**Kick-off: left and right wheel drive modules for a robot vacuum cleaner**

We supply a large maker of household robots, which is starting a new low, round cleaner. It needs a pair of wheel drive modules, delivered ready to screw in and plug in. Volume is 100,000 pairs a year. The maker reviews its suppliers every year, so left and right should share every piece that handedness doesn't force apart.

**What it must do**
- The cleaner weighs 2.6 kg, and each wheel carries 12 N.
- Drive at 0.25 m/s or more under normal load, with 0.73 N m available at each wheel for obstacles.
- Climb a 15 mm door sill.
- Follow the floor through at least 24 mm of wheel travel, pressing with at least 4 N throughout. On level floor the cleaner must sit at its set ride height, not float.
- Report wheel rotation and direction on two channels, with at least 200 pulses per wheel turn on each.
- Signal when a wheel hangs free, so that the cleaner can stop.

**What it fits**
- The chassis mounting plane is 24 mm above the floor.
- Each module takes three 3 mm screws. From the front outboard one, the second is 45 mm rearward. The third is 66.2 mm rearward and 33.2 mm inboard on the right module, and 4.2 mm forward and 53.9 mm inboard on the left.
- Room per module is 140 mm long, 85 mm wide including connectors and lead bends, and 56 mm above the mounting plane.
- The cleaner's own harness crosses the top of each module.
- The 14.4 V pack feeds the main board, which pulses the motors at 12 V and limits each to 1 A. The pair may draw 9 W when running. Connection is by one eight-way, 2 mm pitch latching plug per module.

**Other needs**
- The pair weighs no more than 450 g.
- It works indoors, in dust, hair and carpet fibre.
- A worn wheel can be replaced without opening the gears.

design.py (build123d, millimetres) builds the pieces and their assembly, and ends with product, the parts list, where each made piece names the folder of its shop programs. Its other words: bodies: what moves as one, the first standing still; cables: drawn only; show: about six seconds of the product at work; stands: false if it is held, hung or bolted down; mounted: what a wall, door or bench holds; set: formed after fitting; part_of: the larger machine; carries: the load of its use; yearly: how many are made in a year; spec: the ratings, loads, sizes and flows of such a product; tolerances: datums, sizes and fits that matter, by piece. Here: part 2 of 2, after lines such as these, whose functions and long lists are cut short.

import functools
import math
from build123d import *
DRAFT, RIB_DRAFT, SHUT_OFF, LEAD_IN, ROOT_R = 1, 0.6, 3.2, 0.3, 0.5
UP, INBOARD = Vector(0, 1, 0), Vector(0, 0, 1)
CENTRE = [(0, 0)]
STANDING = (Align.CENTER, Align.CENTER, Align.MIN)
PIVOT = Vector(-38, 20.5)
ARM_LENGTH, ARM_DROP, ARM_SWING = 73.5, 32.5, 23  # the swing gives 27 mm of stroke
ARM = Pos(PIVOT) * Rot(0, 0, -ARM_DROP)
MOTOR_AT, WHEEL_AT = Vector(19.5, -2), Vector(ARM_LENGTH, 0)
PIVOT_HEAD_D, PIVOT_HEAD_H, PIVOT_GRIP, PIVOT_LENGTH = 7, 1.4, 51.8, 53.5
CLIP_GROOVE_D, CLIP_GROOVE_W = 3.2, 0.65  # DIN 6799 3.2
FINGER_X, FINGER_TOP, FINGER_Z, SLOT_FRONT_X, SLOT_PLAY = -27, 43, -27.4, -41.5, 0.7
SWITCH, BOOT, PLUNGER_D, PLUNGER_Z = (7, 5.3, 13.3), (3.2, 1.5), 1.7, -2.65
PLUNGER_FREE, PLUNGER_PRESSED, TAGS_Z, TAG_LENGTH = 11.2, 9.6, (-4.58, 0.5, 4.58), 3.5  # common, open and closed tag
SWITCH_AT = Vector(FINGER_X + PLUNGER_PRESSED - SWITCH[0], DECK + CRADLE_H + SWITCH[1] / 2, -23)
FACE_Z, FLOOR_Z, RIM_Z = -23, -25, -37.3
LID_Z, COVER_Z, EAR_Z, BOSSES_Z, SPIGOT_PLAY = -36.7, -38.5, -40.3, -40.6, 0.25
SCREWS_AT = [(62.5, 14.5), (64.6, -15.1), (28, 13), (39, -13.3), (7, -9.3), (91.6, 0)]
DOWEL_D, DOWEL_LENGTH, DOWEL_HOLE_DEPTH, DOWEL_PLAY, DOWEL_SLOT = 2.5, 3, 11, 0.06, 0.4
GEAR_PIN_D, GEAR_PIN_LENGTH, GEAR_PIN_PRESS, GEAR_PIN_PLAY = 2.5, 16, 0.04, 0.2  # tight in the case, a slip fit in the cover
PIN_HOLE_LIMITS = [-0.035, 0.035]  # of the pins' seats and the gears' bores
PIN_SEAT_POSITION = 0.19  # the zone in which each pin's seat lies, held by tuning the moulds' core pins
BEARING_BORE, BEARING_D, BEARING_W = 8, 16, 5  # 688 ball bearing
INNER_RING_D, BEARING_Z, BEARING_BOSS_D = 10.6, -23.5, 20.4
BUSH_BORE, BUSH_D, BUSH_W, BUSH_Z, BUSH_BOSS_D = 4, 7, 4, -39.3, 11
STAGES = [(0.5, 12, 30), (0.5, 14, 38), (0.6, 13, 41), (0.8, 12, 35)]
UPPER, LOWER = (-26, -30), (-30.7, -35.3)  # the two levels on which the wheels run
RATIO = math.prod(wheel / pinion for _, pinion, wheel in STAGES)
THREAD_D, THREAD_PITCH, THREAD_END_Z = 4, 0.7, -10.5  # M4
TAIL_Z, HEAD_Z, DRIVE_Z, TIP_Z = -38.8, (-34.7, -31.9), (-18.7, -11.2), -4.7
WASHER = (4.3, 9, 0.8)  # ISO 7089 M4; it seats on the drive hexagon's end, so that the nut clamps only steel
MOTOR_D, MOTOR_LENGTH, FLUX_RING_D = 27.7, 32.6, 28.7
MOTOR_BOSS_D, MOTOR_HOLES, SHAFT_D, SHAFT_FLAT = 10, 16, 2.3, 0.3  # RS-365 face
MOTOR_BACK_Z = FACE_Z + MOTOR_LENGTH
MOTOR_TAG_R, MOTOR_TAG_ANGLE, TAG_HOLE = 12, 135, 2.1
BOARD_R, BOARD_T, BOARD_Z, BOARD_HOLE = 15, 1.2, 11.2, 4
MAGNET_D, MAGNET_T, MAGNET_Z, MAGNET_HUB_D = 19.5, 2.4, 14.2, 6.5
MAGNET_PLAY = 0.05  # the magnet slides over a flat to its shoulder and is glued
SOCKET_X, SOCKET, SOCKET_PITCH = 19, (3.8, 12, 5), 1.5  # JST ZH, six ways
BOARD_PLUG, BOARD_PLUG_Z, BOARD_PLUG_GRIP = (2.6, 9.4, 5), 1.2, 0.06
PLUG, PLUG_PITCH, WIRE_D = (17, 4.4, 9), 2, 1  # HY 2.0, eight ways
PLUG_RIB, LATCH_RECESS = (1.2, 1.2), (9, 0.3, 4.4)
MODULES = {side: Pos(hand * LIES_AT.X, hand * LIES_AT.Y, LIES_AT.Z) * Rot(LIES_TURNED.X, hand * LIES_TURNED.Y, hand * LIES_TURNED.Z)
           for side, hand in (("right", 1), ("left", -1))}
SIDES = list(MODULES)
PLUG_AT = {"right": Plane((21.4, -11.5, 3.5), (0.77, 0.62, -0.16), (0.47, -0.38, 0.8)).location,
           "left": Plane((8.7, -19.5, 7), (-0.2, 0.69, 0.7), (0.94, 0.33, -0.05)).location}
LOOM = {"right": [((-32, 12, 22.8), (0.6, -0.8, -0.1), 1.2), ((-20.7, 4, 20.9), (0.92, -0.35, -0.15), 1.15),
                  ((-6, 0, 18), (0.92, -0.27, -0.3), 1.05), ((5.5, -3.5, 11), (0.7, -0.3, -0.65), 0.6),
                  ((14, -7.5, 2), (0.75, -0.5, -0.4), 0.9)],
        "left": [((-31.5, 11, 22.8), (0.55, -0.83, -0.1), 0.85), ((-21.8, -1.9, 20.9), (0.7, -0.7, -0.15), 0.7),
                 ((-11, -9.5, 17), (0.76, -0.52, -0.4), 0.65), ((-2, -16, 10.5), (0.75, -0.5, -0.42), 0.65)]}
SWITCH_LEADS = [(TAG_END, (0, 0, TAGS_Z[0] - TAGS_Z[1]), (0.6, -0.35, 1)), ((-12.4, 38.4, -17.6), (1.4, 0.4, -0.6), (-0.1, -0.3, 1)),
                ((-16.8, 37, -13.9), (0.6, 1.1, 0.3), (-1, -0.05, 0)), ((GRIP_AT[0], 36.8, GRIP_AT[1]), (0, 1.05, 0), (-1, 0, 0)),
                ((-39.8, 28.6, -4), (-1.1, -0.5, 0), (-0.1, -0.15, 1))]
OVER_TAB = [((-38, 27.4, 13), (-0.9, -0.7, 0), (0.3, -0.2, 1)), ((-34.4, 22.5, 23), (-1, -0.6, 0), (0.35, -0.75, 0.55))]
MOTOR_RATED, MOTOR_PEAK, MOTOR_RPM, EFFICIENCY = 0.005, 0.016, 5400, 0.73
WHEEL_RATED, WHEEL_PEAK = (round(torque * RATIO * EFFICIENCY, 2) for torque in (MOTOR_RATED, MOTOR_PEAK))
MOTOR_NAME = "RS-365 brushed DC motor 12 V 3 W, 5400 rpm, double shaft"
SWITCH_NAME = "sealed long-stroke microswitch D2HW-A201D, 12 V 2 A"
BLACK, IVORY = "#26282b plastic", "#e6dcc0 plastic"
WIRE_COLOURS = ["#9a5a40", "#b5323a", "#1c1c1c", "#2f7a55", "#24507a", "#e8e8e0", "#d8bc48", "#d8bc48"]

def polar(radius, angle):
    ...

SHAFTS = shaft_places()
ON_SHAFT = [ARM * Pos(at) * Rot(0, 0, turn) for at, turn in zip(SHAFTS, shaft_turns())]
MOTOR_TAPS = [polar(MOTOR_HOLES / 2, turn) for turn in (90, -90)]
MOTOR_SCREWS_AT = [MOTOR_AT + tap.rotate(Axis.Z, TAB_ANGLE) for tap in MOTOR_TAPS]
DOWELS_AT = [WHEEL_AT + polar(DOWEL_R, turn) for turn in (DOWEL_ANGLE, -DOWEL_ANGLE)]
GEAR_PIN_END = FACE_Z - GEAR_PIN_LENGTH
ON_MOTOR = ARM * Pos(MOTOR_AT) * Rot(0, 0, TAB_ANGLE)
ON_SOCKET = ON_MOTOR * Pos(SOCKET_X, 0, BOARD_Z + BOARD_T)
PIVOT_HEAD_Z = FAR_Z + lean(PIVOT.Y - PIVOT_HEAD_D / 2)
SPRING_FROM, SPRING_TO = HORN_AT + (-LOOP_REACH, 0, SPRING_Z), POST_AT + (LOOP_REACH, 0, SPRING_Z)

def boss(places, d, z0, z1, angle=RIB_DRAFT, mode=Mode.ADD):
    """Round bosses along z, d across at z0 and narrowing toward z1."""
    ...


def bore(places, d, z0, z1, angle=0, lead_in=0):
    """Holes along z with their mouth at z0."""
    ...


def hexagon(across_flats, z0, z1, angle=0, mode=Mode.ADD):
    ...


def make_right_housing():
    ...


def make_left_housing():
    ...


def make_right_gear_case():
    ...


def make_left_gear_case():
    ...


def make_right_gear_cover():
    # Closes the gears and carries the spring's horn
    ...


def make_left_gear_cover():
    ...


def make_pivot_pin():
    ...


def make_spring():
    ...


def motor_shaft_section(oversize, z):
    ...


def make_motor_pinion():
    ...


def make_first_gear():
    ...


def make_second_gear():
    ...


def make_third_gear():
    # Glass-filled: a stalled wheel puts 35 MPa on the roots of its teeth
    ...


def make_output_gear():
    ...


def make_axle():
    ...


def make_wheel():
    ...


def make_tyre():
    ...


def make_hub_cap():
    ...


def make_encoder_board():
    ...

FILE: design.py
def make_motor():
    """Can with flux ring, front boss, rear bearing boss and two solder tags."""
    with BuildPart() as motor:
        boss(CENTRE, MOTOR_D, FACE_Z, MOTOR_BACK_Z, 0)
        fillet(motor.edges().filter_by(GeomType.CIRCLE), 0.8)
        boss(CENTRE, FLUX_RING_D, FACE_Z + 5, MOTOR_BACK_Z - 5, 0)
        with Locations((-FLUX_RING_D / 2, 0, FACE_Z)):
            Box(FLUX_RING_D - MOTOR_D - 0.1, 0.8, MOTOR_LENGTH, align=STANDING, mode=Mode.SUBTRACT)
        boss(CENTRE, MOTOR_BOSS_D, FLOOR_Z, BOARD_Z, 0)
        with Locations((0, 0, MOTOR_BACK_Z)):
            with PolarLocations(MOTOR_TAG_R, 2, MOTOR_TAG_ANGLE):
                Box(0.5, 1.8, BOARD_Z + BOARD_T + 1 - MOTOR_BACK_Z, align=STANDING)
        bore(CENTRE, SHAFT_D + 0.04, FLOOR_Z, BOARD_Z)
        bore(MOTOR_TAPS, 2.5, FACE_Z, FACE_Z + 4)
    return motor.part


def make_motor_shaft():
    with BuildPart() as shaft:
        boss(CENTRE, SHAFT_D, UPPER[0] + 0.6, MAGNET_Z, 0)
        extrude(motor_shaft_section(0, UPPER[0] + 0.6), UPPER[1] - UPPER[0] - 1.2, dir=INBOARD)
        extrude(motor_shaft_section(0, MAGNET_Z), MAGNET_T + 1.6, dir=INBOARD)
        chamfer(shaft.faces().sort_by(Axis.Z)[-1].edges(), LEAD_IN / 2)
    return shaft.part


def make_magnet_disc():
    with BuildPart() as disc:
        boss(CENTRE, MAGNET_D, 0, MAGNET_T, 0)
        boss(CENTRE, MAGNET_HUB_D, MAGNET_T, MAGNET_T + 1, 0)
        fillet(disc.edges().filter_by(GeomType.CIRCLE).filter_by(lambda e: e.arc_center.Z > 0), 0.4)
        extrude(motor_shaft_section(MAGNET_PLAY, 0), MAGNET_T + 1, dir=INBOARD, mode=Mode.SUBTRACT)
    return disc.part


def make_board_socket():
    with BuildPart() as socket:
        Box(*SOCKET, align=STANDING)
        with Locations((0, 0, BOARD_PLUG_Z)):
            Box(BOARD_PLUG[0] - BOARD_PLUG_GRIP, BOARD_PLUG[1] - BOARD_PLUG_GRIP, SOCKET[2], align=STANDING, mode=Mode.SUBTRACT)
        with Locations((SOCKET[0] / 2, 0, BOARD_PLUG_Z + 1)):
            Box(2, 3.2, SOCKET[2], align=STANDING, mode=Mode.SUBTRACT)  # keyway
        with Locations((-SOCKET[0] / 2 - 0.7, 0, 0)):
            with GridLocations(0, SOCKET_PITCH, 1, 6):
                Box(1.6, 0.5, 0.5, align=STANDING)
    return socket.part


def make_board_plug():
    with BuildPart() as plug:
        Box(*BOARD_PLUG, align=STANDING)
        with Locations((BOARD_PLUG[0] / 2, 0, 1.2)):
            Box(1.2, 3, BOARD_PLUG[2] - 1.2, align=STANDING)  # key
        with Locations((0, 0, BOARD_PLUG[2] - 1)):
            Box(BOARD_PLUG[0], BOARD_PLUG[1] + 1.6, 1, align=STANDING)
        bore(GridLocations(0, SOCKET_PITCH, 1, 6).locations, WIRE_D + 0.1, BOARD_PLUG[2], BOARD_PLUG[2] - 1)
    return plug.part


def make_loom_plug():
    width, thick, length = PLUG
    with BuildPart() as plug:
        Box(*PLUG, align=STANDING)
        chamfer(plug.edges().group_by(Axis.Z)[-1], LEAD_IN)
        Box(width + 1.2, thick + 0.4, 1.2, align=STANDING)
        # A guide rib at each end keys it
        with Locations((0, -(thick + PLUG_RIB[1]) / 2, 0)):
            with GridLocations(width - PLUG_RIB[0], 0, 2, 1):
                Box(*PLUG_RIB, length - LEAD_IN, align=STANDING)
        # Rocking latch, with its thumb ridge and its sunk face
        with BuildSketch(Plane.YZ):
            Polygon((-thick / 2, length - 1), (-thick / 2 - 2, length - 1.6), (-thick / 2 - 2, 1.2), (-thick / 2 - 2.6, 0.8),
                    (-thick / 2 - 2.6, -0.4), (-thick / 2 - 1.2, -0.4), (-thick / 2 - 1.2, length - 3.2), (-thick / 2, length - 3.2), align=None)
        extrude(amount=width / 2 - 2.5, both=True)
        with Locations((0, -thick / 2 - 2, length / 2)):
            Box(*LATCH_RECESS, align=(Align.CENTER, Align.MIN, Align.CENTER), mode=Mode.SUBTRACT)
        # Wire entries, pin entries and the windows of the contacts' lances
        ways = GridLocations(PLUG_PITCH, 0, 8, 1).locations
        bore(ways, WIRE_D + 0.3, 0, 2)
        bore([Pos(0, -0.7) * way for way in ways], 0.9, length, length - 5, lead_in=0.2)
        with Locations((0, thick / 2, length - 4)):
            with GridLocations(PLUG_PITCH, 0, 8, 1):
                Box(1, 1.6, 4, align=STANDING, mode=Mode.SUBTRACT)
    return plug.part


def make_drop_switch():
    """Lies on its side: the face with the plunger's boot is at x = 0, the tags point to +x."""
    with BuildPart() as switch:
        Box(*SWITCH, align=(Align.MIN, Align.CENTER, Align.CENTER))
        with Locations(*((SWITCH[0], 0, z) for z in TAGS_Z)):
            Box(TAG_LENGTH, 0.6, 0.5, align=(Align.MIN, Align.CENTER, Align.CENTER))
        with Locations(Pos(-BOOT[1], 0, PLUNGER_Z) * Rot(0, 90, 0)):
            Cylinder(BOOT[0] / 2, BOOT[1], align=STANDING)
            Cylinder(PLUNGER_D / 2 + 0.04, SWITCH[0] / 2 + 0.5, align=STANDING, mode=Mode.SUBTRACT)
    return switch.part


def make_switch_plunger():
    with BuildPart() as plunger:
        with Locations(Pos(FINGER_X - SWITCH_AT.X, 0, PLUNGER_Z) * Rot(0, 90, 0)):
            Cylinder(PLUNGER_D / 2, SWITCH[0] / 2 + 1.1, align=STANDING)
        fillet(plunger.edges().sort_by(Axis.X)[0], ROOT_R)
    return plunger.part


# ---------------------------------------------------------------- standard parts

def make_ring(inside, outside, height):
    with BuildPart() as ring:
        boss(CENTRE, outside, 0, height, 0)
        bore(CENTRE, inside, 0, height)
    return ring.part


def make_gear_pin():
    with BuildPart() as pin:
        boss(CENTRE, GEAR_PIN_D, 0, GEAR_PIN_LENGTH, 0)
        chamfer(pin.edges().filter_by(GeomType.CIRCLE), 0.25)
    return pin.part


def make_pan_screw(d, length, head_d, head_h):
    with BuildPart() as screw:
        boss(CENTRE, head_d, 0, head_h, 0)
        fillet(screw.edges().sort_by(Axis.Z)[-1], head_h / 2)
        boss(CENTRE, d, 0, -length, 0)
        with BuildSketch(Plane.XY.offset(head_h)) as cross:
            Rectangle(d, d / 4)
            Rectangle(d / 4, d)
        extrude(cross.sketch, -head_h / 2, mode=Mode.SUBTRACT)
    return screw.part


def make_lock_nut():
    with BuildPart() as nut:
        hexagon(7, 0, 3.2)
        boss(CENTRE, 6.6, 3.2, 5, 15)
        bore(CENTRE, THREAD_D, 0, 5)
    return nut.part


def make_e_clip():
    with BuildPart() as clip:
        with BuildSketch():
            Circle(3.5)
            Circle(CLIP_GROOVE_D / 2, mode=Mode.SUBTRACT)
            Rectangle(4, 2.7, align=(Align.MIN, Align.CENTER), mode=Mode.SUBTRACT)
        extrude(amount=0.6)
    return clip.part


# ---------------------------------------------------------------- assembly

def placed(side, place):
    """The left module is the right one's mirror image."""
    if side == "left":
        plane = Plane(place)
        place = Plane(*(Vector(-v.X, v.Y, v.Z) for v in (plane.origin, plane.x_dir, plane.z_dir))).location
    return MODULES[side] * place


def point(side, at):
    return placed(side, Pos(Vector(at))).position


def way(side, direction):
    return (point(side, direction) - point(side, (0, 0, 0))).normalized()


def both(part, *places):
    """Copies of a piece in the right module, then in the left."""
    return [placed(side, place) * part for side in SIDES for place in places]


if __name__ == "__main__":
    on_axle = ON_SHAFT[4]
    loom_plug = make_loom_plug()
    assembly = Compound(children=[
        MODULES["right"] * make_right_housing(),  # Right housing-1
        MODULES["left"] * make_left_housing(),  # Left housing-1
        placed("right", ARM) * make_right_gear_case(),  # Right gear case-1
        placed("left", ARM) * make_left_gear_case(),  # Left gear case-1
        placed("right", ARM) * make_right_gear_cover(),  # Right gear cover-1
        placed("left", ARM) * make_left_gear_cover(),  # Left gear cover-1
        *both(make_pan_screw(2.2, 8, 4.2, 1.8), *(ARM * Pos(*at, COVER_Z) * Rot(180, 0, 0) for at in SCREWS_AT)),  # Cover screw
        *both(make_pivot_pin(), Pos(PIVOT) * Pos(0, 0, PIVOT_HEAD_Z)),  # Pivot pin
        *both(make_e_clip(), Pos(PIVOT) * Pos(0, 0, PIVOT_HEAD_Z + PIVOT_GRIP)),  # E-clip
        *both(make_spring(), Plane(SPRING_FROM, INBOARD, SPRING_TO - SPRING_FROM).location),  # Spring
        *both(make_motor(), ON_MOTOR),  # Motor
        *both(make_motor_shaft(), ON_SHAFT[0]),  # Motor shaft
        *both(make_pan_screw(2.5, 5, 5, 2.1), *(ARM * Pos(at) * Pos(0, 0, FLOOR_Z) * Rot(180, 0, 0) for at in MOTOR_SCREWS_AT)),  # Motor screw
        *both(make_motor_pinion(), ON_SHAFT[0]),  # Motor pinion
        *both(make_first_gear(), ON_SHAFT[1]),  # First gear
        *both(make_second_gear(), ON_SHAFT[2]),  # Second gear
        *both(make_third_gear(), ON_SHAFT[3]),  # Third gear
        *both(make_gear_pin(), *(place * Pos(0, 0, GEAR_PIN_END) for place in ON_SHAFT[1:4])),  # Gear pin
        *both(make_output_gear(), on_axle),  # Output gear
        *both(make_axle(), on_axle),  # Axle
        *both(make_ring(INNER_RING_D + 0.4, BEARING_D, BEARING_W), on_axle * Pos(0, 0, BEARING_Z)),  # Bearing outer ring
        *both(make_ring(BEARING_BORE, INNER_RING_D, BEARING_W), on_axle * Pos(0, 0, BEARING_Z)),  # Bearing inner ring
        *both(make_ring(BUSH_BORE, BUSH_D, BUSH_W), on_axle * Pos(0, 0, BUSH_Z)),  # Bush
        *both(make_wheel(), on_axle),  # Wheel
        *both(make_tyre(), on_axle),  # Tyre
        *both(make_ring(*WASHER), on_axle * Pos(0, 0, DRIVE_Z[1])),  # Washer
        *both(make_lock_nut(), on_axle * Pos(0, 0, DRIVE_Z[1] + WASHER[2])),  # Lock nut
        *both(make_hub_cap(), on_axle),  # Hub cap
        *both(make_encoder_board(), ON_MOTOR * Pos(0, 0, BOARD_Z)),  # Encoder board
        *both(make_magnet_disc(), ON_SHAFT[0] * Pos(0, 0, MAGNET_Z)),  # Magnet disc
        *both(make_board_socket(), ON_SOCKET),  # Board socket
        *both(make_board_plug(), ON_SOCKET * Pos(0, 0, BOARD_PLUG_Z)),  # Board plug
        *both(make_drop_switch(), Pos(SWITCH_AT)),  # Drop switch
        *both(make_switch_plunger(), Pos(SWITCH_AT)),  # Switch plunger
        *[placed(side, PLUG_AT[side]) * loom_plug for side in SIDES],  # Loom plug
    ])


def made(folder, material, finish):
    return {"folder": folder, "material": material, "finish": finish}


def seat_tolerances(side, axle_z, pin_z, to_wall):
    """A case or cover is measured from its joint face, the third gear pin's seat and the axle's."""
    def spot(at, z):
        return Vector(at.X, at.Y if side == "right" else -at.Y, z)

    joint_face = spot(DOWELS_AT[0] + (DOWEL_D / 2 + 2 * LEAD_IN, 0), RIM_Z)
    return {"datums": [joint_face, spot(SHAFTS[3], pin_z), spot(WHEEL_AT, axle_z)],
            "features": [{"at": spot(at + to_wall, pin_z), "size": PIN_HOLE_LIMITS, "position": PIN_SEAT_POSITION} for at in SHAFTS[1:4]]}


def loom(side, arm):
    """Six wires from the board's plug and two from the drop switch, side by side to the loom plug."""
    socket, plug = Plane(placed(side, ON_SOCKET)), Plane(placed(side, PLUG_AT[side]))
    inboard, top = way(side, INBOARD), BOARD_PLUG_Z + BOARD_PLUG[2]
    wires = []
    for k, colour in enumerate(WIRE_COLOURS):
        if k < 6:
            through = [[arm, socket.from_local_coords((0, (2.5 - k) * SOCKET_PITCH, top - 0.5)), inboard]]
        else:
            through = [[body, point(side, Vector(at) + Vector(step) * (k - 6)), way(side, along)]
                       for body, run in (("frame", SWITCH_LEADS), (arm, OVER_TAB)) for at, step, along in run]
        for n, (at, along, spacing) in enumerate(LOOM[side]):
            across = inboard.cross(way(side, along)).normalized()
            layer = way(side, along).cross(across) * math.sqrt(max(1.1 * WIRE_D ** 2 - spacing ** 2, 0)) * (k % 2 - 0.5)
            through.append([arm if n < 2 else "frame", point(side, at) + across * spacing * (k - 3.5) + layer, way(side, along)])
        through.append(["frame", plug.from_local_coords(((k - 3.5) * PLUG_PITCH, 0, 0.5)), plug.z_dir])
        wires.append({"d": WIRE_D, "finish": colour + " plastic", "through": through})
    return wires


def module(side):
    """Bodies, joints, drive, loom and order of assembly of one module."""
    index = SIDES.index(side)

    def copy(name):
        return f"{name}-{index + 1}"

    def copies(name, count):
        return [f"{name}-{index * count + k + 1}" for k in range(count)]

    def put(names, direction=None, travel=20):
        return {"put": names, "from": way(side, direction), "travel": travel} if direction else {"put": names}

    shell, case, cover = (f"{side.title()} {name}-1" for name in ("housing", "gear case", "gear cover"))
    arm, plunger, suspension, switch = (f"{side} {name}" for name in ("arm", "plunger", "suspension", "drop switch"))
    shafts = [f"{side} {name}" for name in ("rotor", "first gear", "second gear", "third gear", "wheel")]
    gears = [copy(name) for name in ("Motor pinion", "First gear", "Second gear", "Third gear", "Output gear")]
    pins, screws, motor_screws = copies("Gear pin", 3), copies("Cover screw", len(SCREWS_AT)), copies("Motor screw", 2)
    axis = way(side, INBOARD) * (1 if side == "right" else -1)  # positive lifts the arm and drives forward
    return {
        "bodies": {
            arm: [case, cover, *pins, *screws, *motor_screws,
                  *map(copy, ("Motor", "Bearing outer ring", "Bush", "Encoder board", "Board socket", "Board plug"))],
            shafts[0]: [copy("Motor shaft"), gears[0], copy("Magnet disc")],
            **{shaft: [gear] for shaft, gear in zip(shafts[1:4], gears[1:4])},
            shafts[4]: [*map(copy, ("Axle", "Output gear", "Bearing inner ring", "Wheel", "Tyre", "Washer", "Lock nut", "Hub cap"))],
            plunger: [copy("Switch plunger")]},
        "joins": [
            [copy("Bearing outer ring"), case, "press"], [case, copy("Bearing outer ring"), "stake"], [copy("Bush"), cover, "press"],
            [gears[0], copy("Motor shaft"), "press"], [copy("Magnet disc"), copy("Motor shaft"), "glue"],
            *([pin, case, "press"] for pin in pins),
            *([copy(name), copy("Axle"), "press"] for name in ("Output gear", "Bearing inner ring", "Wheel")),
            [copy("Encoder board"), copy("Motor"), "solder"], [copy("Board socket"), copy("Encoder board"), "solder"],
            [copy("Board plug"), copy("Board socket"), "press"],  # held by its contacts' friction, and pulled out by hand
            [copy("Tyre"), copy("Wheel"), "overmould"], [copy("Hub cap"), copy("Wheel"), "snap"], [copy("Drop switch"), shell, "snap"]],
        "joints": [
            {"name": suspension, "type": "hinge", "on": "frame", "moves": arm, "at": point(side, PIVOT + INBOARD * FLOOR_Z),
             "axis": axis, "range": [0, ARM_SWING]},
            *({"name": shaft, "type": "hinge", "on": arm, "moves": shaft, "at": point(side, place.position + INBOARD * LOWER[0]), "axis": axis}
              for shaft, place in zip(shafts, ON_SHAFT)),
            {"name": switch, "type": "slide", "on": "frame", "moves": plunger, "axis": way(side, (-1, 0, 0)),
             "at": point(side, SWITCH_AT + (0, 0, PLUNGER_Z)), "range": [0, PLUNGER_FREE - PLUNGER_PRESSED]}],
        "stops": [{"joint": suspension, "at": 0, "between": [case, shell]}, {"joint": suspension, "at": ARM_SWING, "between": [case, shell]}],
        "couples": [{"follows": shafts[k], "drive": shafts[k + 1], "ratio": -STAGES[k][2] / STAGES[k][1], "between": gears[k:k + 2]}
                    for k in (3, 2, 1, 0)],
        # The switch closes in the last 2.3 degrees of the drop
        "followers": [{"joint": switch, "between": [copy("Switch plunger"), case], "toward": 1}],
        "springs": [{"copy": copy("Spring"), "from": [arm, point(side, SPRING_FROM)], "to": ["frame", point(side, SPRING_TO)]}],
        "drives": [{"joint": shafts[4], "by": [copy("Motor"), copy("Motor shaft")], "rated": WHEEL_RATED, "peak": WHEEL_PEAK,
                    "speed": round(MOTOR_RPM * 6 / RATIO), "brake": False}],
        "cables": loom(side, arm),
        "order": [
            {"group": f"{side} board", "steps": [put([copy("Encoder board")]), put([copy("Board socket")], INBOARD)]},
            {"group": f"{side} motor", "steps": [  # The pinion is pressed with the shaft's other end on an anvil
                put([copy("Motor"), copy("Motor shaft")]), put([gears[0]], -INBOARD), put([f"@{side} board"], INBOARD),
                put([copy("Magnet disc")], INBOARD)]},
            {"group": f"{side} cover", "steps": [put([cover]), put([copy("Bush")], INBOARD)]},
            # The tyre is injected round the wheel in a second mould
            {"group": f"{side} wheel", "steps": [put([copy("Wheel")]), {"put": [copy("Tyre")], "in_place": "poured"}]},
            # The bearing is staked as soon as it is in, the gears are greased, the axle is pressed in with the inner ring
            # on an anvil, and the nut is tightened to 2 N m against the axle's shoulder
            {"group": arm, "steps": [
                put([case]), put([copy("Bearing outer ring"), copy("Bearing inner ring")], INBOARD, 35),
                put([f"@{side} motor"], INBOARD, 45), put(motor_screws, -INBOARD), put(pins, -INBOARD),
                put([gears[1], gears[3]], -INBOARD), put([gears[2]], -INBOARD), put([gears[4]], -INBOARD), put([copy("Axle")], -INBOARD, 40),
                put([f"@{side} cover"], -INBOARD), put(screws, -INBOARD), put([f"@{side} wheel"], INBOARD, 45),
                put([copy("Washer")], INBOARD, 35), put([copy("Lock nut")], INBOARD, 35), put([copy("Hub cap")], INBOARD, 40)]},
            # The spring is hooked on the horn and stretched to the post; switch and plugs come wired as one loom
            {"group": f"{side} module", "steps": [
                put([shell]), put([f"@{arm}"], -UP, 60), put([copy("Pivot pin")], -INBOARD, 60), put([copy("E-clip")], (-1, 0, 0)),
                put([copy("Drop switch"), copy("Switch plunger")], UP), put([copy("Spring")], UP),
                put([copy("Board plug")], INBOARD), put([copy("Loom plug")], INBOARD, 30)]},
            {"put": [f"@{side} module"], "from": [1 if side == "right" else -1, 0, 0], "travel": 40}],
    }


PAIR = [module(side) for side in SIDES]

product = {
    "name": "Robot vacuum cleaner drive wheel modules, left and right",
    "yearly": 100000,
    "part_of": "robot vacuum cleaner",
    "stands": False,
    "mounted": ["Right housing-1", "Left housing-1"],  # each by its three lugs, in the cleaner's chassis
    "pieces": {
        "Right housing": made("right_housing", "ABS", BLACK),
        "Left housing": made("left_housing", "ABS", BLACK),
        "Right gear case": {**made("right_gear_case", "ABS", BLACK), "set": True},
        "Left gear case": {**made("left_gear_case", "ABS", BLACK), "set": True},
        "Right gear cover": made("right_gear_cover", "ABS", BLACK),
        "Left gear cover": made("left_gear_cover", "ABS", BLACK),
        "Motor pinion": made("motor_pinion", "acetal (POM)", "white plastic"),
        "First gear": made("first_gear", "PA6", IVORY),
        "Second gear": made("second_gear", "acetal (POM)", "white plastic"),
        "Third gear": made("third_gear", "PA6-GF30", IVORY),
        "Output gear": made("output_gear", "acetal (POM)", "white plastic"),
        "Wheel": made("wheel", "ABS", "#333437 plastic"),
        "Hub cap": made("hub_cap", "ABS", "#333437 plastic"),
        "Tyre": made("tyre", "TPE", "black rubber"),
        "Axle": {**made("axle", "bolt steel 23MnB4", "blackened steel"),
                 "threads": [{"male": True, "d": THREAD_D, "pitch": THREAD_PITCH, "from": [0, 0, TIP_Z], "to": [0, 0, THREAD_END_Z]}]},
        "Pivot pin": made("pivot_pin", "cold-heading steel C10C", "zinc steel"),
        "Spring": made("spring", "spring steel", "blackened steel"),
        "Encoder board": made("encoder_board", "FR4", "#1f7a45 plastic"),
        "Motor": {"bought": MOTOR_NAME, "material": "steel", "finish": "blackened steel", "grams": 60,
                  "threads": [{"male": False, "d": 2.5, "pitch": 0.45, "from": tap + INBOARD * FACE_Z, "to": tap + INBOARD * (FACE_Z + 4)}
                              for tap in MOTOR_TAPS]},
        "Motor shaft": {"bought": MOTOR_NAME, "material": "steel", "finish": "steel", "grams": 1.6},
        "Magnet disc": {"bought": "bonded ferrite encoder magnet, 8 poles, 19.5 x 2.4, D bore", "finish": "#54484a plastic", "grams": 2.6},
        "Drop switch": {"bought": SWITCH_NAME, "finish": "black plastic", "grams": 0.7},
        "Switch plunger": {"bought": SWITCH_NAME, "finish": "white plastic", "grams": 0.02},
        "Board socket": {"bought": "JST ZH socket B6B-ZR-SM4-TF, 6 ways, 1 A", "finish": "#c4ac84 plastic", "grams": 0.3},
        "Board plug": {"bought": "JST ZH plug ZHR-6 with crimp contacts, 1 A", "finish": IVORY, "grams": 0.2},
        "Loom plug": {"bought": "HY 2.0 latching plug, 8 ways, with crimp contacts, 2 A", "finish": IVORY, "grams": 0.9},
        "Bearing outer ring": {"bought": "BEARING 688"},
        "Bearing inner ring": {"bought": "BEARING 688"},
        "Bush": {"bought": "oiled sintered bronze bush 4 x 7 x 4", "material": "sintered bronze", "finish": "bronze", "grams": 0.7},
        "Gear pin": {"bought": "ISO2338 2.5x16"},
        "Cover screw": {"bought": "TAPPING 2.2x8"},
        "Motor screw": {"bought": "ISO7045 M2.5x5 with nylon locking patch"},
        "Washer": {"bought": "ISO7089 M4"},
        "Lock nut": {"bought": "ISO10511 M4"},
        "E-clip": {"bought": "DIN6799 3.2"},
    },
    # The two housings are separate, and count as one body because the chassis holds both
    "bodies": {"frame": ["Right housing-1", "Left housing-1"], **PAIR[0]["bodies"], **PAIR[1]["bodies"]},
    **{key: PAIR[0][key] + PAIR[1][key] for key in ("joins", "joints", "stops", "couples", "followers", "springs", "drives", "order")},
    # Rails, both through the loom plug from the cleaner's main board, which has the fuse and the drivers:
    #   motor: 14.4 V pack, pulsed to 12 V by an H-bridge, 0.35 A running, limited to 1 A; ways 1 and 2 (brown, red)
    #   sensors: the same 14.4 V, 14 mA; ground on way 3 (black), plus on way 6 (white)
    # Inputs: Hall switches A and B, divided to 2.8 V, on ways 4 and 5 (green, blue);
    #   the drop switch, on whose closing the main board stops both drives, on 7 and 8 (yellow)
    "cables": PAIR[0]["cables"] + PAIR[1]["cables"],
    "show": [
        {"move": {"right suspension": ARM_SWING, "left suspension": ARM_SWING}, "seconds": 1},
        {"move": {"right wheel": 540, "left wheel": 540}, "seconds": 1.5, "steady": True},
        {"move": {"right wheel": 810, "left wheel": 810, "right suspension": 10, "left suspension": 10}, "seconds": 0.8, "steady": True},
        {"move": {"right wheel": 1080, "left wheel": 1080, "right suspension": ARM_SWING, "left suspension": ARM_SWING}, "seconds": 0.8, "steady": True},
        {"move": {"right wheel": 1440, "left wheel": 720}, "seconds": 1.3},
        {"move": {"right suspension": 0, "left suspension": 0}, "seconds": 1},
    ],
    "tolerances": {
        **{f"{side.title()} gear case": seat_tolerances(side, BEARING_Z + 1, FACE_Z - 1, polar((GEAR_PIN_D - GEAR_PIN_PRESS) / 2, -60))
           for side in SIDES},
        **{f"{side.title()} gear cover": seat_tolerances(side, BUSH_Z + 1, GEAR_PIN_END + 1, polar((GEAR_PIN_D + GEAR_PIN_PLAY) / 2, 180))
           for side in SIDES},
        **{f"{nth} gear": {"features": [{"at": INBOARD * LOWER[0], "size": PIN_HOLE_LIMITS}]} for nth in ("First", "Second", "Third")}},
    # Each wheel bears its share of a 2.6 kg cleaner
    "carries": [{"on": [f"Tyre-{k}"], "newtons": 12, "way": way(side, UP)} for k, side in enumerate(SIDES, 1)],
    "spec": {"grams": 380, "volts": 14.4, "watts": 9,  # the pair's mass is an estimate
             "loads": [{"joint": f"{side} wheel", "newton_metres": WHEEL_PEAK} for side in SIDES]},
}
